**Hand-over after the visit: diode-thyristor power module**

The customer builds rectifiers for welders and furnaces. He needs one module that holds a rectifier diode and a thyristor, with their anodes joined at one terminal. About 10,000 a year.

**Electrical duty**
- 220 A mean in each arm, 50 Hz, with supply peaks to 1,900 V.
- A fault can send 7.5 kA through an arm for one half cycle before the outside fuse clears.
- Load swings between idle and full every few minutes, for ten years.
- The sink is earthed. All live parts must stand a 4,000 V test to it.
- His cooling is already sized on 0.04 K/W from junctions to sink face, both arms together. Junction limit 125 °C.

**What it fits**
- Sink: a 92 x 50 mm land with four M5 holes on 80 x 38 mm. Modules stand side by side, so nothing may be wider than 50 mm.
- Existing busbars, on the module's long centre line, measured from the middle of the land: the joined anodes at -60 mm, 32 mm above the sink; the two cathodes at -17.5 and +17.5 mm, 52 mm above it. All M8, lugs up to 3 mm thick, wrenches set to 9 N·m.
- Trigger harness, at the end away from the anode terminal: two two-way plugs for 2.8 x 0.8 mm blades, all four at 6 mm pitch. It is shared with a two-thyristor version. Here one plug works and the other only needs a place.
- Length with plugs on: 130 mm at most. Mass with terminal screws: 900 g at most, since fitters hold it against an upright sink with one hand.

**Surroundings**
Closed cabinet, some dust, no water. Nobody repairs the module; it is changed whole.

**The maker**
An assembler of power semiconductors. It buys its silicon finished, and its press shop can't punch holes close to an edge in thick sheet.

The designer's answer:

**What the duty asks of the joints**

The elements I can buy are 30 mm across, rated 2,200 V and 250 A, and lose up to 350 W each. Two arms in parallel at 0.04 K/W allow 0.08 K/W an arm, or 28 K at 350 W.

The frequent load swings rule the joints. Copper and silicon differ by about 14 ppm/K, so over 30 mm and a 60 K swing they slide 0.025 mm against each other. Solder would take that as fatigue every few minutes for ten years. Bonded wires on top fare worse in a fault: 7.5 kA for a half cycle is 281,000 A²s, and twenty 0.4 mm aluminium wires, 2.5 mm² in all, would melt. I therefore press the contacts together dry over their whole face, with a 1 mm molybdenum disc on each side of the silicon to buffer the expansion.

**Two stacks side by side, anodes down**

One element above the other would send the upper one's heat through the lower. Side by side, 33 mm apart, each has its own way down. With anodes down, one flat copper link lies under both stacks and runs out to the anode terminal. Each cathode gets its own strap, and the two straps are alike.

From the sink upward a stack has: copper base, ceramic, link, molybdenum, silicon, molybdenum, strap, pressure piece, thrust ring, two disc springs and clamp plate.

The ceramic is aluminium nitride, 32 x 1 mm. At 170 W/mK over the 27 mm pedestal it costs 0.010 K/W. Alumina at 25 W/mK would cost 0.070, nearly the whole budget.

The base is 8 mm of copper. At 12 mm it would weigh 165 g more (92 x 50 x 4 mm) and break the mass limit.

**Holding 6 kN for ten years**

Elements of this kind want 9 to 15 MPa. I set 6 kN, which gives 12 MPa on the 26 mm cathode contact less its 6.5 mm hole. One long clamp over both stacks would share its force by their heights, so each stack has its own plate and four M4 screws.

Screws tightened by torque scatter by about 25%, which alone uses the whole pressure window. Instead a press holds the plate at 6 kN, and the screws are drawn down until the press reads zero.

Two disc springs in series give 1.1 mm of travel, and the plate bows by an estimated 0.2 mm. If bedding and creep take 0.06 mm, about 4% of the force goes; a single spring would lose about 8%. The housing's chimneys round the screws end 1 mm below the plate, so the housing never carries the clamp load.

The plate is 3.5 mm of 42CrMo4, hardened to a spring temper. At its 24.4 mm waist, 3,000 N x 10.3 mm gives about 620 MPa in bending. The screws hold in 4.95 mm of blind thread in the base, at 1.5 kN each.

**Keeping 4,000 V off the sink**

Base, screws, plates and springs are earthed. The live parts between them are kept off in four ways:
- Each ceramic overhangs its pedestal by 2.5 mm, which makes 3.5 mm of surface path with its thickness.
- The link lies 2.5 mm above the base, with 1.2 mm of housing floor between.
- Chimneys surround the clamp screws, and a thermoset pressure piece parts strap from thrust ring.
- The strap's riser passes 2.0 mm from the clamp plate, so it wears a silicone sleeve.

In air these distances would be too short. Silicone gel, 58 ml, covers everything to 3 mm above the screw heads, with over 7 mm of air above to swell into. A silicone bead under the housing and epoxy round the anode terminal keep it in.

**Getting a cover over the straps**

The cathode terminals must end flat above the cover, yet the cover has to go on after the clamps. Bolted-on terminals would add a joint in the main current. I leave each strap's tab upright, pass it through a slot, drop the nut into its pocket and fold the tab over it. The strap narrows from 18 to 16.5 mm at the fold, so that it bends there. The folded tabs also trap cover and housing, and close the holes used to pour the gel.

Each nut pulls straight against copper, with no plastic in the clamped joint. Its hexagon pocket takes the 9 N·m, which goes through the housing into two dowels 51.9 mm apart: 174 N each, about 25 MPa in the smaller one.

**Reaching the gate**

The gate is a small spot in the middle of a face loaded with 6 kN. A sprung pin in an insulating cup reaches it through 6.5 mm holes in strap and molybdenum. The spring is compressed 2.0 mm for about 1 N, so 0.1 mm of error in the stack changes the force by 5%. A rigid pin would have no such tolerance. A tinned foil washer on the strap picks up the cathode for the return wire, outside the load current.

The four blades stand upright in a shroud over the end of the base. Facing outward, the plugs and the bend of their wires would have to fit in the 14.5 mm of length that is left.

**Processes at 10,000 a year**

- Housing, cover, cup and cap are injection moulded in flame-retardant glass-filled PBT, with draft on the deep walls and no undercuts. The housing is moulded round its tabs.
- Pressure pieces are compression moulded in BMC, which creeps less than a thermoplastic under steady load.
- Link and straps are blanked and bent from 2.5 mm copper, then lapped where they carry heat, with 0.05 mm of stock a face, and nickel plated.
- The base is milled from bar, and its two pedestals are lapped together.
- Clamp plates are blanked, but drilled: only 1.25 mm is left beside each hole.
- The contact pin is cold headed and its spring coiled; tabs, contact plate and foil washer are stamped.
- Molybdenum discs are blanked and lapped, ceramics pressed, fired and lapped, and thrust rings cold formed, hardened and ground.

Silicon elements, disc springs, sleeves, screws, nuts and washers are bought.

**Order of assembly**

1. Build the gate contact into its pressure piece with the foil washer, and solder both wires to the tabs from under the housing.
2. Lay the bead, set the housing on the base by its dowels, and cure.
3. Drop in the anode nut and the pasted ceramics, lay the epoxy bed, and set the link.
4. Add elements with their molybdenum discs, sleeved straps, pressure pieces, rings, springs and plates. Press and screw down.
5. Seal and glue the cover, pour the gel under vacuum, and cure.
6. Drop in two nuts, fold the tabs, test, and fit the terminal screws.

**Check against the brief**

- **Sink and width:** met at nominal size. Base 92 x 50 mm, holes on 80 x 38, nothing wider than 50. Base and housing both fill the 50 mm, so their drawings must allow for tolerance and dowel play below it.
- **Length:** met. 115.5 mm of the 130 allowed, with the plugs entering from above.
- **Busbars and harness:** met. Terminals at the given places and heights; four blades at 6 mm.
- **Lugs of 3 mm:** met, with a nearly full nut. The M8 x 16 screw has 6.9 mm left for a 6.8 mm nut, and the last 0.6 mm of it is chamfer.
- **Mass:** met by summation. 761 g, and 809 g with terminal screws and washers, against 900 g.
- **0.04 K/W:** to be tested. I estimate 0.039, which leaves almost no margin and depends on lapping and thin paste. Before release I must sum it layer by layer, with paste films and dry contacts; if it exceeds 0.040, ceramic or base must change.
- **Junction at 125 °C:** to be tested, with the same measurement.
- **4,000 V:** to be tested. The ceramic sees 4 kV/mm and its surface path 1.1 kV/mm, which holds only if the gel is free of voids.
- **220 A an arm, 1,900 V:** within the elements' ratings. If both arms conduct in turn, the link carries 440 A mean in 47.5 mm², and less at its notches. That is about 6 W over 60 mm; its temperature is to be tested.
- **7.5 kA:** the strap warms by little more than 1 K (37.5 mm²). The silicon is to be tested, once its maker has given a surge rating that covers this.
- **Ten years of load swings:** to be tested, with the clamp force measured before and after.
- **9 N·m:** the dowel stress is low; the glued cover is to be tested.

One weakness is unsolved: the strap slots stay open, so the case is not hermetic. Dust can settle on the gel round the live straps. Either the slots get a seal, which isn't in the model yet, or the customer must confirm that his dust doesn't conduct.

design.py (build123d, millimetres) builds the pieces and their assembly, and ends with product, the parts list, where each made piece names the folder of its shop programs. Its other words: bodies: what moves as one, the first standing still; joins: how the copies of a body hold; joints: a tree, each at 0 in the pose drawn; order: each copy with the way it comes from, and how far; show: about six seconds of the product at work; stands: false if it is held, hung or bolted down; mounted: what a wall, door or bench holds; comes_out: pulls right out; part_of: the larger machine; in_place: wound, tied or threaded where it sits; yearly: how many are made in a year; spec: the ratings, loads, sizes and flows of such a product; tools: tool points with their payload; harnesses: wires and cables with their ends, holds and runs, cut to length; fills: oil, gas, sand, potting or vacuum in a vessel, not drawn.

FILE: design.py
"""Diode-thyristor module, 250 A, 2200 V: two pressure-contact stacks with a common anode on an isolated base."""
from math import atan2, degrees, radians, sqrt, tan

from build123d import *


# Baseplate; mates as module 50, for M5 screws
BASE_L, WIDTH, BASE_T = 92, 50, 8
MOUNT_X, MOUNT_Y, MOUNT_D, MOUNT_CSK = 40, 19, 6.6, 8
PEDESTAL_D, PEDESTAL_H, SEAL_INSET, SEAL_W, SEAL_T = 27, 1.5, 1.5, 1.5, 0.5
CLAMP_THREAD, TAP_DRILL, TAP_DEPTH, DRILL_DEPTH = 4, 3.3, 6.1, 7.2  # blind, so that the face for the sink stays whole
DOWEL_Y, DOWEL_D, DOWEL_FLATS, DOWEL_H, DOWEL_DEPTH = 20, 3.2, 2.7, 2.5, 3

# Stacks and their clamps
STACK_X, CLAMP_X, CLAMP_Y, CLAMP_HOLE = 16.5, 12.5, 15.5, 4.5
CERAMIC_D, CERAMIC_T, LAP = 32, 1, 0.05  # LAP: what lapping takes off each copper face in the stacks
ANODE_D, CATHODE_D, DISC_T = 28, 26, 1
ELEMENT_D, SILICON_T, RIM_H = 32, 0.5, 0.7
PRESSER_T, BOSS_D, BOSS_H, LUG_X, LUG_H = 5.5, 9.8, 1.5, 7.5, 2.5
THRUST_T, THRUST_BORE, SPIGOT_D, SPIGOT_H = 2, 10, 16, 4
BELLEVILLE_D, BELLEVILLE_BORE, BELLEVILLE_T, BELLEVILLE_FREE, BELLEVILLE_H = 31.5, 16.3, 2, 2.75, 2.1
PLATE_T, EAR_R, END_SCOOP, SIDE_SCOOP = 3.5, 3.5, 12, 30
CLAMP_SCREW_L, LOW_HEAD_D, LOW_HEAD_H = 30, 7, 2.8
FLOOR_T, FLOOR_PLAY, CHIMNEY_D, CHIMNEY_BORE, CHIMNEY_TIE, CHIMNEY_GAP = 1.2, 0.3, 7.4, 4.9, 5.5, 1
GUIDE_Y, GUIDE_T, GUIDE_H, GUIDE_PLAY = 17.5, 1.5, 13, 0.2

# Terminals; each takes a lug M8
COPPER_T, BEND_R, BOLT_HOLE = 2.5, 2, 9
TERMINAL_X, TERMINAL_Z, STRAP_W, STRAP_END, STRAP_CORNER = 17.5, 52, 18, 13, 1.5
RISER_Y, FOLD_W, FOLD_Y, FOLD_Z = 18, 16.5, 15, 47
RISER_W, SHOULDER_Z, SHOULDER_H, TOE_W, SLEEVE_T = 15, 40, 4, 5, 0.5
PAD_X, PAD_Z, PAD_W, NOTCH_X, NOTCH_W, NOTCH_DEPTH = -60, 32, 19, -50.5, 2.6, 2.2
LINK_RISER_X, BED, PEG_PLAY = -42, 0.4, 0.3  # BED: room under terminal 1 for the scatter of its bends
NUT_H, POCKET_AF, POCKET_DEPTH, WELL_D, WELL_DEPTH = 6.8, 13.4, 7, 9, 11  # for ISO 4032 M8
SCREW_L, HEAD_AF, HEAD_H, WASHER_D, WASHER_T, LOCK_T = 16, 14, 5.3, 18, 1.6, 2
INDENT_D, INDENT_DEPTH, CROSS_D, CROSS_W, CROSS_DEPTH, HEAD_TURNS = 12.2, 0.6, 8.4, 1.8, 4.2, (18, 18, 146)

# Housing and cover
DRAFT, WALL, BOSS_WALL, CORNER_R = 0.5, 2, 1.6, 0.8
BODY_X, NECK_Y, NOSE_X, POST_X, SHROUD_X, RIM_Z = 34.5, 13.2, -69.5, -49.7, 45.8, 45.5
LEDGE_ROOT_Z, LEDGE_TIP_Z, CHEEK_Z, CHANNEL_W, NOSE_R, KEYWAY = 13.5, 17, 31, 19.4, 2, 0.9
ROOM_X, DUCT_Y = 33, 12.5
SOCKET_X, SOCKET_Y, SOCKET_L, SOCKET_W, SOCKET_DEPTH, SOCKET_FLOOR = 41.2, 6, 6.4, 10.5, 10, 2.5
COVER_T, COVER_X, COVER_INSET, BEVEL_W, BEVEL_H = 3, -48, 0.6, 3, 2
SLOT_L, SLOT_W, RIB_W = 18.5, 3.1, 1.5
LIP_INSET, LIP_T, LIP_H, TONGUE_W, TONGUE_GAP = 1.8, 1.2, 3, 22, 0.3
SEAT_W, SEAT_END, FILL_Y, FILL_D = 16, 12, 12, 3

# Control tabs; quick-connect blades 2.8 x 0.8 to IEC 61210
TAB_X, TAB_W, TAB_T, TAB_H, TAB_PITCH, TAB_HOLE, TAB_DETENT = 41.5, 2.8, 0.8, 9.5, 6, 1.2, 7.8
TAB_TAIL, TAB_EYE, TAB_SHOULDER_W, TAB_SHOULDER_H = 18, 16.5, 4.4, 1.3

# Gate contact and cathode washer
CONTACT_HOLE, CUP_D, CUP_BORE, CUP_H, CUP_LEAD, THIN, CUP_LIFT, SLIP = 6.5, 4.8, 3, 4.7, 0.3, 0.8, 0.6, 0.15
CAP_D, CAP_SKIRT, TAIL_W, TAIL_X, LEAF_T, GROOVE_W = 6.6, 1.2, 1.6, 7, 0.3, 2.4
FOIL_T, FOIL_HOLE, AUX_X, AUX_Y = 0.2, 5, 16.3, 8.5
PIN_D, PIN_L, PIN_TIP_R, PIN_HEAD_D, PIN_HEAD_T, PIN_HOLE = 1.2, 2.1, 0.4, 2.7, 0.5, 1.5
SPRING_D, SPRING_WIRE, SPRING_FREE = 2.8, 0.25, 4.7

# Levels
CERAMIC_Z = BASE_T + PEDESTAL_H
LINK_Z = CERAMIC_Z + CERAMIC_T - LAP
ANODE_Z = LINK_Z + COPPER_T - LAP
SILICON_Z = ANODE_Z + DISC_T
CATHODE_Z = SILICON_Z + SILICON_T
PADDLE_Z = CATHODE_Z + DISC_T - LAP
PRESSER_Z = PADDLE_Z + COPPER_T
THRUST_Z = PRESSER_Z + PRESSER_T
BELLEVILLE_Z = THRUST_Z + THRUST_T
PLATE_Z = BELLEVILLE_Z + 2 * BELLEVILLE_H
CHIMNEY_H = PLATE_Z - CHIMNEY_GAP - BASE_T
SLEEVE_Z = BASE_T + GUIDE_H + GUIDE_PLAY
COVER_Z, SOCKET_Z = RIM_Z + COVER_T, RIM_Z - SOCKET_DEPTH
LEDGE_Z, STRAP_Z, PAD_RISE = PAD_Z - COPPER_T - BED, TERMINAL_Z - COPPER_T, PAD_Z - COPPER_T - LINK_Z
LEAF_H = CUP_LIFT + CUP_H  # above the gate
SPRING_L = LEAF_H - PIN_L - PIN_HEAD_T
TAB_OFFSET, NECK_SLOPE, LINK_BEND_X = TERMINAL_X - STACK_X, (STRAP_W - FOLD_W) / 2, LINK_RISER_X + COPPER_T + BEND_R
TAIL_OFFSET = (TAB_W - TAB_SHOULDER_W) / 2

MOUNTS = [(i * MOUNT_X, j * MOUNT_Y) for i in (-1, 1) for j in (-1, 1)]
STACKS = [(-STACK_X, 0), (STACK_X, 0)]
CLAMPS = [(x + i * CLAMP_X, j * CLAMP_Y) for x, _ in STACKS for i in (-1, 1) for j in (-1, 1)]
DOWELS = [(-STACK_X, DOWEL_Y), (STACK_X, -DOWEL_Y)]
TABS = [(TAB_X, (k - 1.5) * TAB_PITCH) for k in range(4)]
TAB_PLACES = [Pos(x, y, SOCKET_Z) * Rot(X=90) for x, y in TABS]
NOTCHES = [(NOTCH_X, -PAD_W / 2), (NOTCH_X, PAD_W / 2)]
TERMINALS = [(PAD_X, PAD_Z), (-TERMINAL_X, TERMINAL_Z), (TERMINAL_X, TERMINAL_Z)]
RISER_PLANE = Plane.XZ.offset(-RISER_Y - COPPER_T)
ON_FLOOR = (Align.CENTER, Align.CENTER, Align.MIN)
FROM_LEFT, FROM_FRONT = (Align.MIN, Align.CENTER), (Align.CENTER, Align.MIN)


def level(z):
    return Plane.XY.offset(z)


def case_plan(inset, left, right):
    """The body with its necks from left to right, hollowed round the mounting screws."""
    with BuildSketch() as plan:
        Rectangle(2 * (BODY_X - inset), WIDTH - 2 * inset)
        with Locations((left, 0)):
            Rectangle(right - left, 2 * (NECK_Y - inset), align=FROM_LEFT)
        fillet([v for v in plan.vertices() if abs(v.X) <= BODY_X and abs(v.Y) <= NECK_Y], MOUNT_Y - NECK_Y + inset)
    return plan.sketch


def inner_plan(inset):
    return case_plan(inset, inset - BASE_L / 2, SHROUD_X - inset)


def room_plan(inset):
    """The room that is open to the cover."""
    with BuildSketch() as plan:
        add(inner_plan(inset))
        split(bisect_by=Plane.YZ.offset(ROOM_X + WALL - inset), keep=Keep.BOTTOM)
        fillet(plan.vertices().group_by(Axis.X)[0] + [v for v in plan.vertices() if abs(v.Y) > WIDTH / 2 - inset - 0.1], CORNER_R)
    return plan.sketch


def make_room():
    with BuildPart() as room:
        with BuildSketch(level(BASE_T + FLOOR_T)):
            add(room_plan(WALL))
        extrude(amount=RIM_Z - BASE_T - FLOOR_T, taper=-DRAFT)
    return room.part


def make_undersides(beyond=1):
    # The housing's slope under the ledge, and its hollows in the ledge and under the shroud
    with BuildPart() as hollow:
        with BuildSketch(Plane.XZ):
            root = -BASE_L / 2 - (LEDGE_ROOT_Z - BASE_T) * tan(radians(3))
            Polygon((-BASE_L / 2, BASE_T), (root, LEDGE_ROOT_Z), (NOSE_X, LEDGE_TIP_Z),
                    (NOSE_X - beyond, LEDGE_TIP_Z), (NOSE_X - beyond, BASE_T), align=None)
        extrude(amount=WIDTH / 2 + beyond, both=True)
        with BuildSketch(level(LEDGE_ROOT_Z)):
            with Locations((NOSE_X + WALL, 0)):
                Rectangle(root - NOSE_X - WALL, 2 * (NECK_Y - WALL), align=FROM_LEFT)
        extrude(amount=LEDGE_Z - WALL - LEDGE_ROOT_Z, taper=DRAFT)
        mouth = ROOM_X - 1
        for length, top in ((SHROUD_X - mouth, SOCKET_Z - SOCKET_FLOOR), (SOCKET_X - SOCKET_L / 2 - KEYWAY - WALL - mouth, RIM_Z - WALL)):
            with BuildSketch(level(BASE_T)):
                add(inner_plan(WALL))
                with Locations((mouth, 0)):
                    Rectangle(length, 2 * DUCT_Y, align=FROM_LEFT, mode=Mode.INTERSECT)
            extrude(amount=top - BASE_T, taper=DRAFT)
    return hollow.part


def make_bores():
    # Of the chimneys, narrowest at the top
    with BuildPart() as bores:
        with BuildSketch(level(BASE_T)):
            with Locations(*CLAMPS):
                Circle(CHIMNEY_BORE / 2)
        extrude(amount=CHIMNEY_H, taper=DRAFT)
    return bores.part


def make_nut_boss(top):
    """The wall round a nut pocket and its well."""
    with BuildPart() as boss:
        with BuildSketch(level(top - WALL)):
            RegularPolygon(POCKET_AF / 2 + BOSS_WALL, 6, major_radius=False, rotation=30)
        extrude(amount=-(POCKET_DEPTH + BOSS_WALL - WALL), taper=DRAFT)
        with BuildSketch(level(top - WALL)):
            Circle(WELL_D / 2 + BOSS_WALL)
        extrude(amount=-(WELL_DEPTH + BOSS_WALL - WALL), taper=DRAFT)
    return boss.part


def make_nut_pocket(top):
    """A hexagon that stops the nut turning, and a blind well for the screw's tip."""
    with BuildPart() as pocket:
        with BuildSketch(level(top)) as hexagon:
            RegularPolygon(POCKET_AF / 2, 6, major_radius=False, rotation=30)
            fillet(hexagon.vertices(), CORNER_R)
        extrude(amount=-POCKET_DEPTH, taper=DRAFT)
        with BuildSketch(level(top)):
            Circle(WELL_D / 2)
        extrude(amount=-WELL_DEPTH, taper=DRAFT)
    return pocket.part


def make_baseplate():
    """Each ceramic overhangs a lapped pedestal: 3.5 of creepage through gel from the link to earth, and 2.5 of gel and floor under it."""
    with BuildPart() as base:
        Box(BASE_L, WIDTH, BASE_T, align=ON_FLOOR)
        with Locations(level(BASE_T)):
            with Locations(*MOUNTS):
                CounterSinkHole(MOUNT_D / 2, MOUNT_CSK / 2, counter_sink_angle=90)
            with Locations(*CLAMPS):
                CounterBoreHole(TAP_DRILL / 2, CLAMP_THREAD / 2, TAP_DEPTH, DRILL_DEPTH)
            with Locations(*DOWELS):
                Hole(TAP_DRILL / 2, DOWEL_DEPTH)
            with Locations(*STACKS):
                Cylinder(PEDESTAL_D / 2, PEDESTAL_H, align=ON_FLOOR)
        with Locations(level(BASE_T - SEAL_T)):
            add(make_base_seal(), mode=Mode.SUBTRACT)
    return base.part


def make_base_seal():
    # A bead of neutral (alkoxy) silicone adhesive in a groove keeps the gel in; dowels and the folded straps take the housing's loads
    with BuildPart() as seal:
        with BuildSketch():
            add(inner_plan(SEAL_INSET))
            offset(amount=SEAL_W / 2)
            add(inner_plan(SEAL_INSET + SEAL_W / 2), mode=Mode.SUBTRACT)
        extrude(amount=SEAL_T)
    return seal.part


def make_tongue(gap=0):
    # The cover's tongue, which stands on terminal 1; with its gap, the grooves for it in the end wall
    with BuildPart() as tongue:
        with BuildSketch(level(RIM_Z)):
            with Locations((COVER_X + TONGUE_GAP + WALL / 2, 0)):
                Rectangle(WALL + 2 * gap, TONGUE_W + 2 * gap)
        extrude(amount=(LEDGE_Z if gap else PAD_Z + TONGUE_GAP) - RIM_Z, taper=DRAFT)
    return tongue.part


def make_channel():
    """The way of terminal 1 along the ledge and through the end wall."""
    with BuildPart() as channel:
        with BuildSketch(level(LEDGE_Z)):
            with Locations((NOSE_X, 0)):
                Rectangle(LINK_RISER_X - NOSE_X, CHANNEL_W, align=FROM_LEFT)
        extrude(amount=RIM_Z - LEDGE_Z, taper=-DRAFT)
        add(make_tongue(TONGUE_GAP))
    return channel.part


def make_terminal_seal():
    # A bed of epoxy is laid in the open channel and the link's pad is set into it, which seals and anchors terminal 1
    with BuildPart() as seal:
        add(make_channel())
        with Locations((COVER_X + TONGUE_GAP + WALL / 2, 0, LEDGE_Z)):
            Box(2 * WALL, WIDTH, PAD_Z - LEDGE_Z, align=ON_FLOOR, mode=Mode.INTERSECT)
        with Locations(level(LINK_Z)):
            add(make_link(), mode=Mode.SUBTRACT)
    return seal.part


def make_cover_seal():
    # A bead of the same epoxy across the pad and up both grooves takes the cover's tongue, and shuts the end wall up to the rim
    with BuildPart() as seal:
        add(make_tongue(TONGUE_GAP))
        split(bisect_by=level(PAD_Z))
        add(make_tongue(), mode=Mode.SUBTRACT)
    return seal.part


def make_housing():
    with BuildPart() as housing:
        with BuildSketch(level(BASE_T)) as foot:
            add(case_plan(0, NOSE_X, SHROUD_X))
            fillet(foot.vertices().group_by(Axis.X)[0], NOSE_R)
            fillet([v for v in foot.vertices() if v.X > SHROUD_X - 1 or abs(v.Y) > WIDTH / 2 - 1], CORNER_R)
        extrude(amount=RIM_Z - BASE_T, taper=DRAFT)
        add(make_room(), mode=Mode.SUBTRACT)

        # Chimneys insulate the clamp screws and centre the stacks; they end short of the clamp plates, and take none of their force.
        # The middle ribs centre the link
        with BuildSketch(level(BASE_T)):
            x, wall_y = STACK_X + CLAMP_X, WIDTH / 2 - WALL / 2
            with Locations(Location((x, CLAMP_Y), degrees(atan2(MOUNT_Y - CLAMP_Y, MOUNT_X - x)))):
                Circle(CHIMNEY_D / 2)
                Rectangle(CHIMNEY_TIE, CHIMNEY_D, align=FROM_LEFT)
            with Locations((0, CLAMP_Y)):
                SlotCenterToCenter(2 * (STACK_X - CLAMP_X), CHIMNEY_D)
            with Locations((0, CHANNEL_W / 2)):
                Rectangle(BOSS_WALL, wall_y - CHANNEL_W / 2, align=FROM_FRONT)
            mirror(about=Plane.YZ)
            mirror(about=Plane.XZ)
        extrude(amount=CHIMNEY_H, taper=DRAFT)

        # Three ribs at its riser and three at its toe centre each strap; webs tie the first to the chimneys
        with BuildSketch(level(BASE_T)):
            for x, turn, width in [(STACK_X, 0, RISER_W), (-STACK_X, 0, TOE_W), (-STACK_X, 180, RISER_W), (STACK_X, 180, TOE_W)]:
                side, back = width / 2 + GUIDE_PLAY + GUIDE_T / 2, RISER_Y + COPPER_T + GUIDE_PLAY
                with Locations(Location((x, 0), turn)):
                    with Locations((-side, GUIDE_Y), (side, GUIDE_Y)):
                        Rectangle(GUIDE_T, wall_y - GUIDE_Y, align=FROM_FRONT)
                    with Locations((0, back)):
                        Rectangle(GUIDE_T, wall_y - back, align=FROM_FRONT)
            side = RISER_W / 2 + GUIDE_PLAY + GUIDE_T
            with PolarLocations(STACK_X, 2):
                with Locations((-side, CLAMP_Y), (side, CLAMP_Y)):
                    Rectangle(2 * GUIDE_T, 2 * GUIDE_T, align=FROM_FRONT)
        extrude(amount=GUIDE_H, taper=DRAFT)
        add([make_undersides(), make_bores()], mode=Mode.SUBTRACT)

        # The floor lies between link and base, and reaches under the ceramics. A round and a flatted dowel take the terminals' torque
        with BuildSketch(level(BASE_T)):
            with Locations(*STACKS):
                Circle(PEDESTAL_D / 2 + FLOOR_PLAY)
        extrude(amount=FLOOR_T, mode=Mode.SUBTRACT)
        with BuildSketch(level(BASE_T)):
            with Locations(DOWELS[0]):
                Circle(DOWEL_D / 2)
            with Locations(DOWELS[1]):
                SlotOverall(DOWEL_D, DOWEL_FLATS, rotation=degrees(atan2(STACK_X, DOWEL_Y)))
        extrude(amount=-DOWEL_H)

        # Ledge of terminal 1, with a channel for the pad that runs on through the end wall, and pegs in the pad's notches
        with BuildSketch(level(CHEEK_Z)):
            with Locations((POST_X, 0)):
                Rectangle(POST_X - NOSE_X, WIDTH, align=(Align.MAX, Align.CENTER))
        extrude(amount=RIM_Z - CHEEK_Z, taper=-DRAFT, mode=Mode.SUBTRACT)
        add(make_channel(), mode=Mode.SUBTRACT)
        fillet([e for e in housing.edges() if abs(e.center().X - POST_X) < 0.2 and abs(e.center().Y) < PAD_W / 2 + 1 and CHEEK_Z < e.center().Z < RIM_Z - 1], CORNER_R)
        with BuildSketch(level(LEDGE_Z)):
            with Locations(*NOTCHES):
                SlotOverall(2 * (NOTCH_DEPTH - PEG_PLAY), NOTCH_W - 2 * PEG_PLAY, rotation=90)
        extrude(amount=CHEEK_Z - LEDGE_Z, taper=DRAFT)
        with Locations((PAD_X, 0)):
            add(make_nut_boss(LEDGE_Z))
            add(make_nut_pocket(LEDGE_Z), mode=Mode.SUBTRACT)

        # Shroud: two plug pockets, each with a keyway down to its floor at the outer tab; the tabs are moulded in
        with BuildSketch(level(RIM_Z)):
            with Locations((SOCKET_X, -SOCKET_Y), (SOCKET_X, SOCKET_Y)):
                Rectangle(SOCKET_L, SOCKET_W)
            with Locations(*[(SOCKET_X - SOCKET_L / 2, y) for _, y in TABS[::3]]):
                RegularPolygon(KEYWAY, 4)
        extrude(amount=-SOCKET_DEPTH, taper=DRAFT, mode=Mode.SUBTRACT)
        with Locations(*TAB_PLACES):
            add(make_control_tab(), mode=Mode.SUBTRACT)
    return housing.part


def make_cover():
    with BuildPart() as cover:
        with BuildSketch(level(RIM_Z)):
            add(case_plan(COVER_INSET, COVER_X, 0))
        extrude(amount=COVER_T)
        top = cover.faces().sort_by(Axis.Z)[-1]
        chamfer(top.edges(), BEVEL_W, BEVEL_H, reference=top)
        with BuildSketch(level(RIM_Z)):
            add(room_plan(LIP_INSET + LIP_T))
        extrude(amount=COVER_T - WALL, mode=Mode.SUBTRACT)

        # A lip is glued into the rim with a lap, and the tongue into the end wall
        with BuildSketch(level(RIM_Z)):
            add(room_plan(LIP_INSET))
            add(room_plan(LIP_INSET + LIP_T), mode=Mode.SUBTRACT)
        extrude(amount=-LIP_H)
        add(make_tongue())

        # At each terminal: slot, and the rib that the strap is folded over. Under its tab a seat, a nut pocket and a hole for the gel
        with BuildSketch(level(COVER_Z)):
            with PolarLocations(TERMINAL_X, 2):
                with Locations((0, -SEAT_END)):
                    Rectangle(SEAT_W, SEAT_END + RISER_Y - BEND_R, align=FROM_FRONT)
        extrude(amount=STRAP_Z - COVER_Z)
        with BuildPart(mode=Mode.PRIVATE) as rib:
            with BuildSketch(Plane.YZ):
                with Locations((RISER_Y - BEND_R, COVER_Z)):
                    SlotOverall(2 * (STRAP_Z - COVER_Z), RIB_W, rotation=90)
            extrude(amount=SLOT_L / 2, both=True)
        with PolarLocations(TERMINAL_X, 2):
            add([rib.part, make_nut_boss(STRAP_Z)])
            add(make_nut_pocket(STRAP_Z), mode=Mode.SUBTRACT)
            with Locations((0, FILL_Y, RIM_Z)):
                Cylinder(FILL_D / 2, STRAP_Z - RIM_Z, align=ON_FLOOR, mode=Mode.SUBTRACT)
            with Locations((0, RISER_Y + COPPER_T / 2, RIM_Z)):
                Box(SLOT_L, SLOT_W, COVER_T, align=ON_FLOOR, mode=Mode.SUBTRACT)
    return cover.part


def make_bar(plane, corners, width):
    """Copper bar bent at the inner corners of its middle line."""
    with BuildPart() as bar:
        with BuildLine(plane) as line:
            FilletPolyline(*corners, radius=BEND_R + COPPER_T / 2)
        with BuildSketch(Plane(line.wire() @ 0, x_dir=plane.z_dir, z_dir=line.wire() % 0)):
            Rectangle(width, COPPER_T)
        sweep(path=line.wire())
    return bar.part


def link_plan():
    # The link's lower part, flat under both anodes, up to its first bend
    with BuildSketch() as plan:
        with Locations((LINK_BEND_X, 0)):
            Rectangle(STACK_X - LINK_BEND_X, PAD_W, align=FROM_LEFT)
        with Locations(*STACKS):
            Circle(ANODE_D / 2)
        fillet([v for v in plan.vertices() if v.X > LINK_BEND_X + 1 and abs(v.Y) > 1], BEND_R)
    return plan.sketch


def pad_plan():
    """The link's pad, from its second bend."""
    with BuildSketch() as plan:
        with Locations((NOSE_X, 0)):
            Rectangle(LINK_RISER_X - BEND_R - NOSE_X, PAD_W, align=FROM_LEFT)
        with Locations(*NOTCHES):
            SlotOverall(2 * NOTCH_DEPTH, NOTCH_W, rotation=90, mode=Mode.SUBTRACT)
        with Locations((PAD_X, 0)):
            Circle(BOLT_HOLE / 2, mode=Mode.SUBTRACT)
    return plan.sketch


def make_link():
    """Terminal 1: lies under both anodes, rises in the neck and ends on the ledge."""
    mid, riser, pad = COPPER_T / 2, LINK_RISER_X + COPPER_T / 2, PAD_RISE
    with BuildPart() as link:
        extrude(link_plan(), COPPER_T)
        add(make_bar(Plane.XZ, [(LINK_BEND_X + 1, mid), (riser, mid), (riser, pad + mid), (LINK_RISER_X - BEND_R - 1, pad + mid)], PAD_W))
        extrude(level(pad) * pad_plan(), COPPER_T)

        # Both faces are lapped flat and parallel through both stacks after bending
        split(bisect_by=level(LAP))
        with Locations(level(COPPER_T - LAP)):
            Box(4 * STACK_X, WIDTH, COPPER_T, align=ON_FLOOR, mode=Mode.SUBTRACT)
    return link.part


def paddle_plan():
    # The strap's paddle, up to its bend; the toe locates it, and the hole passes the contact cup
    with BuildSketch() as plan:
        Circle(CATHODE_D / 2)
        Rectangle(RISER_W, RISER_Y - BEND_R, align=FROM_FRONT)
        Rectangle(TOE_W, RISER_Y + COPPER_T, align=(Align.CENTER, Align.MAX))
        fillet([v for v in plan.vertices() if 1 < abs(v.Y) < CATHODE_D / 2], BEND_R)
        fillet(plan.vertices().group_by(Axis.Y)[0], STRAP_CORNER)
        Circle(CONTACT_HOLE / 2, mode=Mode.SUBTRACT)
    return plan.sketch


def riser_plan():
    # The strap's riser, y upward from the paddle's underside; narrow between the clamp screws
    foot, shoulder, neck = COPPER_T + BEND_R, SHOULDER_Z - PADDLE_Z, FOLD_Z - PADDLE_Z
    rows = [(0, RISER_W, foot), (0, RISER_W, shoulder), (TAB_OFFSET, STRAP_W, shoulder + SHOULDER_H),
            (TAB_OFFSET, STRAP_W, neck - NECK_SLOPE), (TAB_OFFSET, FOLD_W, neck)]
    with BuildSketch() as plan:
        Polygon(*[(x + w / 2, y) for x, w, y in rows], *[(x - w / 2, y) for x, w, y in rows[::-1]], align=None)
    return plan.sketch


def tab_plan():
    """The strap's tab about its hole, with the neck toward -y."""
    with BuildSketch() as plan:
        with Locations((0, -FOLD_Y)):
            Rectangle(STRAP_W, FOLD_Y + STRAP_END, align=FROM_FRONT)
        chamfer(plan.vertices().group_by(Axis.Y)[0], NECK_SLOPE)
        fillet(plan.vertices().group_by(Axis.Y)[-1], STRAP_CORNER)
        Circle(BOLT_HOLE / 2, mode=Mode.SUBTRACT)
    return plan.sketch


def make_strap():
    """Terminals 2 and 3. The tab stands upright until cover and nut are on, and is then folded at its neck."""
    mid, riser, top = COPPER_T / 2, RISER_Y + COPPER_T / 2, STRAP_Z - PADDLE_Z
    with BuildPart() as strap:
        extrude(paddle_plan(), COPPER_T)
        add(make_bar(Plane.YZ, [(RISER_Y - BEND_R - 1, mid), (riser, mid), (riser, COPPER_T + BEND_R + 1)], RISER_W))
        extrude(RISER_PLANE * riser_plan(), COPPER_T)
        add(make_bar(Plane.YZ.offset(TAB_OFFSET), [(riser, FOLD_Z - PADDLE_Z), (riser, top + mid), (FOLD_Y, top + mid)], FOLD_W))
        extrude(Pos(TAB_OFFSET, 0, top) * Rot(Z=180) * tab_plan(), COPPER_T)
        split(bisect_by=level(LAP))  # the face on the cathode disc is lapped flat after bending
    return strap.part


def make_sleeve():
    # Stretched over the tab and onto the riser, where it passes the earthed clamp
    with BuildPart() as sleeve:
        with BuildSketch():
            RectangleRounded(RISER_W + 2 * SLEEVE_T, COPPER_T + 2 * SLEEVE_T, SLEEVE_T)
            Rectangle(RISER_W, COPPER_T, mode=Mode.SUBTRACT)
        extrude(amount=SHOULDER_Z - SLEEVE_Z)
    return sleeve.part


def make_disc(d, t, hole=0):
    with BuildPart() as disc:
        Cylinder(d / 2, t, align=ON_FLOOR)
        if hole:
            Hole(hole / 2)
    return disc.part


def make_insulating_disc():
    return make_disc(CERAMIC_D, CERAMIC_T)


def make_anode_disc():
    return make_disc(ANODE_D, DISC_T)


def make_diode_cathode_disc():
    return make_disc(CATHODE_D, DISC_T)


def make_thyristor_cathode_disc():
    return make_disc(CATHODE_D, DISC_T, CONTACT_HOLE)


def make_element(gate):
    """Silicon, anode down. Its rubber rim passivates the edge and centres both molybdenum discs."""
    with BuildPart() as element:
        with BuildSketch(level(-RIM_H)):
            Circle(ELEMENT_D / 2)
        extrude(amount=SILICON_T + 2 * RIM_H)
        with BuildSketch():
            Circle(ANODE_D / 2 + 0.1)
        extrude(amount=-RIM_H, mode=Mode.SUBTRACT)
        with BuildSketch(level(SILICON_T)):
            Circle(CATHODE_D / 2 + 0.1)
        extrude(amount=RIM_H, mode=Mode.SUBTRACT)
        if gate:
            with BuildSketch(level(SILICON_T)):
                Circle(CONTACT_HOLE / 2)
                Circle(CUP_BORE / 2, mode=Mode.SUBTRACT)
            extrude(amount=-0.1, mode=Mode.SUBTRACT)
    return element.part


def make_recesses():
    """In the pressure piece: a seat for the contact's cap, and a groove for its wire."""
    depth = CATHODE_Z + LEAF_H + LEAF_T + THIN - PRESSER_Z - FOIL_T
    with BuildPart() as recesses:
        with BuildSketch():
            Circle(CAP_D / 2 + SLIP)
            Rectangle(ELEMENT_D / 2 + 1, GROOVE_W, align=FROM_LEFT)
        extrude(amount=depth, taper=1)
    return recesses.part


def make_diode_pressure_piece(t=PRESSER_T):
    """Insulates the clamp from the strap, and bears the thrust ring on its whole flat top; the boss centres the ring."""
    with BuildPart() as presser:
        with BuildSketch():
            Circle(ELEMENT_D / 2)
        extrude(amount=t, taper=1)
        with BuildSketch(level(t)):
            Circle(BOSS_D / 2)
        extrude(amount=BOSS_H, taper=1)
    return presser.part


def make_pressure_piece():
    """The thyristor's: thinner by the cathode washer, keyed between two chimneys, and housing the gate contact."""
    with BuildPart() as presser:
        add(make_diode_pressure_piece(PRESSER_T - FOIL_T))
        with BuildSketch():
            with Locations((-LUG_X, -RISER_Y / 2), (LUG_X, -RISER_Y / 2)):
                RectangleRounded(WALL, RISER_Y, 0.6)
        extrude(amount=LUG_H, taper=1)
        add(make_recesses(), mode=Mode.SUBTRACT)
    return presser.part


def make_cathode_washer():
    """Clamped on the strap, outside the load current; its tail takes the auxiliary cathode wire."""
    with BuildPart() as washer:
        with BuildSketch() as outline:
            Circle(CATHODE_D / 2)
            with Locations((0, AUX_Y)):
                Rectangle(AUX_X, TAIL_W, align=FROM_LEFT)
            fillet([v for v in outline.vertices() if abs(v.Y) > 1], LEAF_T)
            Circle(FOIL_HOLE / 2, mode=Mode.SUBTRACT)
        extrude(amount=FOIL_T)
    return washer.part


def make_thrust_ring():
    """Hardened. Centres the disc springs, and spreads their load to 9 to 15 MPa all over the cathode."""
    with BuildPart() as ring:
        Cylinder(CATHODE_D / 2, THRUST_T, align=ON_FLOOR)
        Cylinder(SPIGOT_D / 2, THRUST_T + SPIGOT_H, align=ON_FLOOR)
        Hole(THRUST_BORE / 2)
    return ring.part


def make_disc_spring():
    """Two in series, rim to rim, give 6 kN at 1.1 of travel; 0.06 of bedding and creep costs 4% of it."""
    # Drawn at its fitted height, less half of the clamp plate's bow
    inner, outer = BELLEVILLE_BORE / 2, BELLEVILLE_D / 2
    with BuildPart() as spring:
        with BuildSketch(Plane.XZ):
            Polygon((inner, 0), (outer, BELLEVILLE_H - BELLEVILLE_T), (outer, BELLEVILLE_H), (inner, BELLEVILLE_T), align=None)
        revolve()
    return spring.part


def make_clamp_plate():
    """A press holds it level at 6 kN, 12 MPa on the element; its screws are drawn down crosswise until they have taken that load off the press."""
    # Drawn flat, though the load bows it by 0.2
    ear = Vector(CLAMP_X, CLAMP_Y)
    end = Vector(0, CLAMP_Y + sqrt((END_SCOOP + EAR_R) ** 2 - CLAMP_X ** 2))
    side = Vector(CLAMP_X + sqrt((SIDE_SCOOP + EAR_R) ** 2 - CLAMP_Y ** 2), 0)
    a, b = (ear + (centre - ear).normalized() * EAR_R for centre in (end, side))
    with BuildPart() as plate:
        with BuildSketch():
            with BuildLine():
                RadiusArc((-a.X, a.Y), a, -END_SCOOP)
                RadiusArc(a, b, EAR_R)
                RadiusArc(b, (b.X, -b.Y), -SIDE_SCOOP)
                RadiusArc((b.X, -b.Y), (a.X, -a.Y), EAR_R)
                RadiusArc((a.X, -a.Y), -a, -END_SCOOP)
                RadiusArc(-a, -b, EAR_R)
                RadiusArc(-b, (-b.X, b.Y), -SIDE_SCOOP)
                RadiusArc((-b.X, b.Y), (-a.X, a.Y), EAR_R)
            make_face()
        extrude(amount=PLATE_T)
        with GridLocations(2 * CLAMP_X, 2 * CLAMP_Y, 2, 2):
            Hole(CLAMP_HOLE / 2)
    return plate.part


def make_contact_cup():
    with BuildPart() as cup:
        Cone(CUP_D / 2 - CUP_H * tan(radians(1)), CUP_D / 2, CUP_H, align=ON_FLOOR)
        chamfer(cup.edges().sort_by(Axis.Z)[0], CUP_LEAD)
        with Locations(level(THIN)):
            Cone(CUP_BORE / 2, CUP_BORE / 2 + CUP_H * tan(radians(DRAFT)), CUP_H, align=ON_FLOOR, mode=Mode.SUBTRACT)
        Hole(PIN_HOLE / 2)
    return cup.part


def make_cap_hollow():
    """Slips over the cup's rim; the notch lets the contact plate's tail out."""
    with BuildPart() as hollow:
        with BuildSketch(level(-CAP_SKIRT)):
            Circle((CUP_D + SLIP) / 2)
            Rectangle(CAP_D, TAIL_W + 0.2, align=FROM_LEFT)
        extrude(amount=CAP_SKIRT + LEAF_T)
    return hollow.part


def make_contact_cap():
    with BuildPart() as cap:
        with BuildSketch(level(-CAP_SKIRT)):
            Circle(CAP_D / 2)
        extrude(amount=CAP_SKIRT + LEAF_T + THIN, taper=DRAFT)
        add(make_cap_hollow(), mode=Mode.SUBTRACT)
    return cap.part


def make_contact_plate():
    with BuildPart() as leaf:
        with BuildSketch() as outline:
            Circle(CUP_D / 2)
            Rectangle(TAIL_X, TAIL_W, align=FROM_LEFT)
            fillet([v for v in outline.vertices() if abs(v.Y) > 0.1], LEAF_T)
        extrude(amount=LEAF_T)
    return leaf.part


def make_contact_pin():
    with BuildPart() as pin:
        Cylinder(PIN_D / 2, PIN_L, align=ON_FLOOR)
        fillet(pin.edges().sort_by(Axis.Z)[0], PIN_TIP_R)
        with Locations(level(PIN_L)):
            Cylinder(PIN_HEAD_D / 2, PIN_HEAD_T, align=ON_FLOOR)
    return pin.part


def make_contact_spring():
    """The coil's envelope at its fitted length, where it presses the pin with 1 N."""
    return make_disc(SPRING_D, SPRING_L, SPRING_D - 2 * SPRING_WIRE)


def make_control_tab():
    """Blade along +y from the pocket's floor, in which its shoulder is embedded. The tail reaches down into the hollow under the shroud."""
    with BuildPart() as tab:
        with BuildSketch() as outline:
            with Locations((0, -SOCKET_FLOOR / 2)):
                Rectangle(TAB_SHOULDER_W, TAB_SHOULDER_H)
                Rectangle(TAB_W, TAB_H + SOCKET_FLOOR / 2, align=FROM_FRONT)
            with Locations((TAIL_OFFSET, -TAB_TAIL)):
                Rectangle(TAB_W, TAB_TAIL - SOCKET_FLOOR / 2, align=FROM_FRONT)
            ends = outline.vertices().group_by(Axis.Y)
            chamfer(ends[0] + ends[-1], 0.6)
            with Locations((0, TAB_DETENT), (TAIL_OFFSET, -TAB_EYE)):
                Circle(TAB_HOLE / 2, mode=Mode.SUBTRACT)
        extrude(amount=TAB_T / 2, both=True)
    return tab.part


def make_clamp_screw():
    """DIN 7984 M4: the low head stays under the gel."""
    with BuildPart() as screw:
        with BuildSketch():
            Circle(CLAMP_THREAD / 2)
        extrude(amount=-CLAMP_SCREW_L)
        Cylinder(LOW_HEAD_D / 2, LOW_HEAD_H, align=ON_FLOOR)
        with BuildSketch(level(LOW_HEAD_H)):
            RegularPolygon(1.25, 6, major_radius=False)
        extrude(amount=-2.3, mode=Mode.SUBTRACT)
    return screw.part


def make_terminal_nut():
    """ISO 4032 M8"""
    with BuildPart() as nut:
        Cylinder(7.5, NUT_H, align=ON_FLOOR)
        chamfer(nut.edges().filter_by(GeomType.CIRCLE), 0.8)
        with BuildSketch():
            RegularPolygon(6.5, 6, major_radius=False)
        extrude(amount=NUT_H, mode=Mode.INTERSECT)
        Hole(4)
    return nut.part


def make_terminal_screw():
    """M8 with an indented hexagon head and a cross recess."""
    with BuildPart() as screw:
        with BuildSketch() as head:
            RegularPolygon(HEAD_AF / 2, 6, major_radius=False)
            fillet(head.vertices(), 1)
        extrude(amount=HEAD_H)
        fillet(screw.edges().group_by(Axis.Z)[-1], 0.4)
        with Locations(level(HEAD_H - INDENT_DEPTH)):
            Cone(INDENT_D / 2 - INDENT_DEPTH, INDENT_D / 2, INDENT_DEPTH, align=ON_FLOOR, mode=Mode.SUBTRACT)
        floor = level(HEAD_H - INDENT_DEPTH - CROSS_DEPTH)
        with BuildPart(mode=Mode.SUBTRACT):
            with BuildSketch(floor) as cross:
                Rectangle(HEAD_AF, CROSS_W)
                Rectangle(CROSS_W, HEAD_AF)
                fillet(cross.vertices().sort_by_distance((0, 0))[:4], 2)
            extrude(amount=CROSS_DEPTH)
            with Locations(floor):
                Cone(CROSS_W / 3, CROSS_D / 2, CROSS_DEPTH, align=ON_FLOOR, mode=Mode.INTERSECT)
        with BuildSketch():
            Circle(4)
        extrude(amount=-SCREW_L)
        chamfer(screw.edges().sort_by(Axis.Z)[0], 0.6)
    return screw.part


def make_spring_washer():
    # DIN 7980 M8, pressed flat
    with BuildPart() as washer:
        with BuildSketch():
            Circle(12.7 / 2)
            Circle(8.1 / 2, mode=Mode.SUBTRACT)
            Rectangle(12.7, 0.6, align=FROM_LEFT, mode=Mode.SUBTRACT)
        extrude(amount=LOCK_T)
    return washer.part


def make_washer():
    return make_disc(WASHER_D, WASHER_T, 8.4)


if __name__ == "__main__":
    diode, thyristor = Pos(-STACK_X, 0) * Rot(Z=180), Pos(STACK_X, 0)
    stacks = (diode, thyristor)
    gate = thyristor * Pos(Z=CATHODE_Z)
    terminals = [Pos(x, 0, z) for x, z in TERMINALS]
    assembly = Compound(children=[
        make_baseplate(),  # Baseplate-1
        Pos(Z=BASE_T - SEAL_T) * make_base_seal(),  # Base seal-1
        make_housing(),  # Housing-1
        make_cover(),  # Cover-1
        *[at * make_control_tab() for at in TAB_PLACES],  # Control tab
        *[at * Pos(Z=CERAMIC_Z) * make_insulating_disc() for at in stacks],  # Insulating disc
        make_terminal_seal(),  # Terminal seal-1
        make_cover_seal(),  # Cover seal-1
        Pos(Z=LINK_Z) * make_link(),  # Link-1
        *[at * Pos(Z=ANODE_Z) * make_anode_disc() for at in stacks],  # Anode disc
        diode * Pos(Z=SILICON_Z) * make_element(gate=False),  # Diode element-1
        thyristor * Pos(Z=SILICON_Z) * make_element(gate=True),  # Thyristor element-1
        diode * Pos(Z=CATHODE_Z) * make_diode_cathode_disc(),  # Diode cathode disc-1
        thyristor * Pos(Z=CATHODE_Z) * make_thyristor_cathode_disc(),  # Thyristor cathode disc-1
        *[at * Pos(Z=PADDLE_Z) * make_strap() for at in stacks],  # Strap
        *[at * Pos(0, RISER_Y + COPPER_T / 2, SLEEVE_Z) * make_sleeve() for at in stacks],  # Sleeve
        gate * Pos(Z=CUP_LIFT) * make_contact_cup(),  # Contact cup-1
        gate * make_contact_pin(),  # Contact pin-1
        gate * Pos(Z=PIN_L + PIN_HEAD_T) * make_contact_spring(),  # Contact spring-1
        gate * Pos(Z=LEAF_H) * make_contact_plate(),  # Contact plate-1
        gate * Pos(Z=LEAF_H) * make_contact_cap(),  # Contact cap-1
        thyristor * Pos(Z=PRESSER_Z) * make_cathode_washer(),  # Cathode washer-1
        thyristor * Pos(Z=PRESSER_Z + FOIL_T) * make_pressure_piece(),  # Pressure piece-1
        diode * Pos(Z=PRESSER_Z) * make_diode_pressure_piece(),  # Diode pressure piece-1
        *[at * Pos(Z=THRUST_Z) * make_thrust_ring() for at in stacks],  # Thrust ring
        *[at * way * make_disc_spring() for way in (Pos(Z=BELLEVILLE_Z), Pos(Z=PLATE_Z) * Rot(X=180)) for at in stacks],  # Disc spring
        *[at * Pos(Z=PLATE_Z) * make_clamp_plate() for at in stacks],  # Clamp plate
        *[Pos(x, y, PLATE_Z + PLATE_T) * make_clamp_screw() for x, y in CLAMPS],  # Clamp screw
        *[at * Pos(Z=-COPPER_T - NUT_H) * Rot(Z=30) * make_terminal_nut() for at in terminals],  # Terminal nut
        *[at * make_washer() for at in terminals],  # Washer
        *[at * Pos(Z=WASHER_T) * make_spring_washer() for at in terminals],  # Spring washer
        *[at * Pos(Z=WASHER_T + LOCK_T) * Rot(Z=turn) * make_terminal_screw() for at, turn in zip(terminals, HEAD_TURNS)],  # Terminal screw
    ])


def copies(piece, count):
    return [f"{piece}-{n + 1}" for n in range(count)]


def drop(*names):
    return {"put": list(names), "from": [0, 0, 1], "travel": 70}


def lift(*names):
    return {"put": list(names), "from": [0, 0, -1], "travel": 20}


def made(piece, material, finish, **more):
    return {piece: {"folder": piece.lower().replace(" ", "_"), "material": material, "finish": finish, **more}}


def male_thread(d, pitch, start, end):
    return [{"male": True, "d": d, "pitch": pitch, "from": [0, 0, -start], "to": [0, 0, -end]}]


def control_wire(net, start, at, tab, length, way, colour):
    """Soldered on the bench: first to the gate unit, then from below to its tab, before the housing goes on the base.
    It lets the unit rest on the shroud until its turn comes, and is then dressed into a loop under the shroud, clear of the clamp."""
    x, y = TABS[tab - 1]
    return {"name": net, "after": start,
            "ends": {"unit": {"on": start, "by": "solder", "at": at, "out": [1, 0, 0]},
                     "tab": {"on": f"Control tab-{tab}", "by": "solder", "at": [x + TAIL_OFFSET - TAB_W / 2, y, SOCKET_Z - TAB_EYE], "out": [-1, 0, 0], "after": "Housing-1"}},
            "runs": [{"via": ["unit", length, *way, "tab"], "dressed": True}],
            "wires": [[net, "unit.1", "tab.1", f"AWG24 PTFE {colour}", 0.5]]}


GATE_Z = CATHODE_Z + LEAF_H + LEAF_T / 2
CASE = "#45434a plastic"
product = {
    "name": "Diode-thyristor power module",
    "yearly": 10000,
    "part_of": "power converter",
    "stands": False,
    "mounted": ["Baseplate-1"],
    "pieces": {
        **made("Baseplate", "copper ETP", "nickel"),
        **made("Base seal", "silicone", "black rubber"),
        **made("Terminal seal", "cast epoxy", "black plastic"),
        **made("Cover seal", "cast epoxy", "black plastic"),
        **made("Housing", "PBT-GF30 V0", CASE),
        **made("Cover", "PBT-GF30 V0", CASE),
        **made("Control tab", "brass C260", "tin"),
        **made("Insulating disc", "ceramic AlN", "light grey ceramic"),
        **made("Link", "copper ETP", "nickel"),
        **made("Anode disc", "molybdenum", "molybdenum"),
        **made("Diode cathode disc", "molybdenum", "molybdenum"),
        **made("Thyristor cathode disc", "molybdenum", "molybdenum"),
        **made("Strap", "copper ETP", "nickel", set=True),
        **made("Contact cup", "PBT-GF30 V0", "white plastic"),
        **made("Contact cap", "PBT-GF30 V0", "white plastic"),
        **made("Contact pin", "brass C260", "gold"),
        **made("Contact spring", "stainless steel 304", "gold"),
        **made("Contact plate", "brass C260", "gold"),
        **made("Cathode washer", "copper ETP", "tin"),
        **made("Pressure piece", "BMC", "light grey plastic"),
        **made("Diode pressure piece", "BMC", "light grey plastic"),
        **made("Thrust ring", "bolt steel 23MnB4", "blackened steel"),
        **made("Clamp plate", "alloy steel 42CrMo4", "blackened steel"),
        "Diode element": {"bought": "rectifier diode chip 30 mm, 2200 V 250 A, 350 W", "material": "silicon", "finish": "aluminium", "grams": 1.3},
        "Thyristor element": {"bought": "thyristor chip 30 mm, centre gate, 2200 V 250 A, 350 W", "material": "silicon", "finish": "aluminium", "grams": 1.3},
        "Sleeve": {"bought": "silicone insulating sleeve 10 x 0.5, 180 C, 7 kV", "material": "silicone", "finish": "white rubber"},
        "Disc spring": {"bought": f"disc spring DIN 2093 {BELLEVILLE_D} x {BELLEVILLE_BORE} x {BELLEVILLE_T}, free height {BELLEVILLE_FREE}", "material": "spring steel", "finish": "blackened steel"},
        "Clamp screw": {"bought": "low-head cap screw DIN 7984 M4x30, class 10.9", "material": "steel", "finish": "zinc steel", "threads": male_thread(CLAMP_THREAD, 0.7, 16, CLAMP_SCREW_L)},
        "Terminal nut": {"bought": "ISO4032 M8"},
        "Washer": {"bought": "plain washer JIS B1256 8.4 x 18 x 1.6", "material": "steel", "finish": "chrome"},
        "Spring washer": {"bought": "spring washer DIN 7980 M8", "material": "spring steel", "finish": "chrome"},
        "Terminal screw": {"bought": "hexagon screw with cross recess M8x16, nickel plated", "material": "steel", "finish": "chrome", "threads": male_thread(8, 1.25, 0, SCREW_L)},
    },
    "bodies": {"module": ["Baseplate-1"], **{f"screw {n}": [f"Terminal screw-{n}", f"Spring washer-{n}", f"Washer-{n}"] for n in (1, 2, 3)}},
    # The base seal bonds to the housing too, and is the housing's glue to the base
    "joins": [["Base seal-1", "Baseplate-1", "glue"], ["Housing-1", "Baseplate-1", "glue"],
              ["Terminal seal-1", "Housing-1", "glue"], ["Terminal seal-1", "Link-1", "glue"],
              ["Cover seal-1", "Housing-1", "glue"], ["Cover seal-1", "Cover-1", "glue"], ["Cover-1", "Housing-1", "glue"],
              *[[tab, "Housing-1", "overmould"] for tab in copies("Control tab", 4)],
              # Silicone rubber in the element's rim holds its two discs, so that the three go in as one
              *[[disc, f"{kind} element-1", "glue"] for n, kind in enumerate(("Diode", "Thyristor"), 1) for disc in (f"Anode disc-{n}", f"{kind} cathode disc-1")],
              *[[f"Sleeve-{n}", f"Strap-{n}", "press"] for n in (1, 2)],
              ["Contact spring-1", "Contact pin-1", "solder"], ["Contact cap-1", "Contact cup-1", "glue"], ["Cathode washer-1", "Pressure piece-1", "glue"]],
    "joints": [{"name": f"terminal {n}", "type": "screw", "on": "module", "moves": f"screw {n}", "at": [x, 0, z], "axis": [0, 0, 1],
                "pitch": 1.25, "range": [0, 2880], "comes_out": True} for n, (x, z) in enumerate(TERMINALS, 1)],
    "fills": [{"in": "Housing-1", "of": "silicone gel", "litres": 0.058}],  # 3 over the heads of the clamp screws, with 7 of air above it to swell into
    # The case is that of the type with two thyristors: the diode's pair of tabs is fitted, but not wired
    "harnesses": [control_wire("Gate", "Contact plate-1", [STACK_X + TAIL_X, 0, GATE_Z], 3, 52,
                               [[35, 0, GATE_Z], [37, -9.5, 18], [37, -9.5, 31], [35.5, -2, 31], [35, 3, 19]], "white"),
                  control_wire("Auxiliary cathode", "Cathode washer-1", [STACK_X + AUX_X, AUX_Y, PRESSER_Z + FOIL_T / 2], 4, 40,
                               [[38.5, 5.5, 18.5], [38.5, 1.5, 31.5], [36, 9.5, 31.5], [35, 9, 19]], "red")],
    "order": [
        {"group": "contact", "steps": [{"put": ["Contact cup-1"]}, {"group": "sprung pin", "steps": [{"put": ["Contact pin-1"]}, drop("Contact spring-1")]},
                                       drop("@sprung pin"), drop("Contact plate-1"), drop("Contact cap-1")]},
        {"group": "gate unit", "steps": [{"put": ["Pressure piece-1"]}, lift("@contact"), lift("Cathode washer-1")]},
        {"group": "case", "steps": [{"put": copies("Control tab", 4)}, drop("Housing-1")]},  # moulded round the tabs
        *[{"group": kind.lower(), "steps": [{"put": [f"Anode disc-{n}"]}, drop(f"{kind} element-1"), drop(f"{kind} cathode disc-1")]} for n, kind in enumerate(("Diode", "Thyristor"), 1)],
        *[{"group": f"strap {n}", "steps": [{"put": [f"Strap-{n}"]}, {"put": [f"Sleeve-{n}"], "in_place": "threaded"}]} for n in (1, 2)],
        {"put": ["Baseplate-1"]},
        {"put": ["Base seal-1"], "in_place": "poured"},
        drop("@case"),
        drop("Terminal nut-1", *copies("Insulating disc", 2)),  # each disc has a film of thermal paste on both faces
        {"put": ["Terminal seal-1"], "in_place": "poured"},
        drop("Link-1"),
        *[drop(f"@{group}") for group in ("diode", "thyristor", "strap 1", "strap 2", "gate unit")],
        drop("Diode pressure piece-1"),
        drop(*copies("Thrust ring", 2)),
        drop("Disc spring-1", "Disc spring-2"),
        drop("Disc spring-3", "Disc spring-4"),
        drop(*copies("Clamp plate", 2)),
        drop(*copies("Clamp screw", 8)),
        {"put": ["Cover seal-1"], "in_place": "poured"},
        drop("Cover-1"),
        # Once the seals have cured, the gel is dosed through the cover under vacuum and cured, with no step of its own
        drop("Terminal nut-2", "Terminal nut-3"),
        # The straps are folded over these nuts here, with no step of their own
        drop(*copies("Washer", 3)),
        drop(*copies("Spring washer", 3)),
        drop(*copies("Terminal screw", 3)),
    ],
    "show": [{"move": {f"terminal {n}": 1440 for n in (1, 2, 3)}, "seconds": 3}, {"move": {f"terminal {n}": 0 for n in (1, 2, 3)}, "seconds": 3}],
    "spec": {"size": [115, 50, None], "grams": 790, "volts": 2200, "amps": 250, "hz": 50, "ka": 8.5, "watts_lost": 700,
             "hot": {"Diode element-1": 125, "Thyristor element-1": 125},
             "mates": [["Baseplate-1", "module 50"], *[[screw, "stud M8"] for screw in copies("Terminal screw", 3)], *[[tab, "tab 2.8x0.8"] for tab in copies("Control tab", 4)]],
             "loads": [{"joint": f"terminal {n}", "newton_metres": 9} for n in (1, 2, 3)],
             "swap": {"pull": [0, 0, 1], "grip": "Housing-1", "live": False, "tools": True}},
}
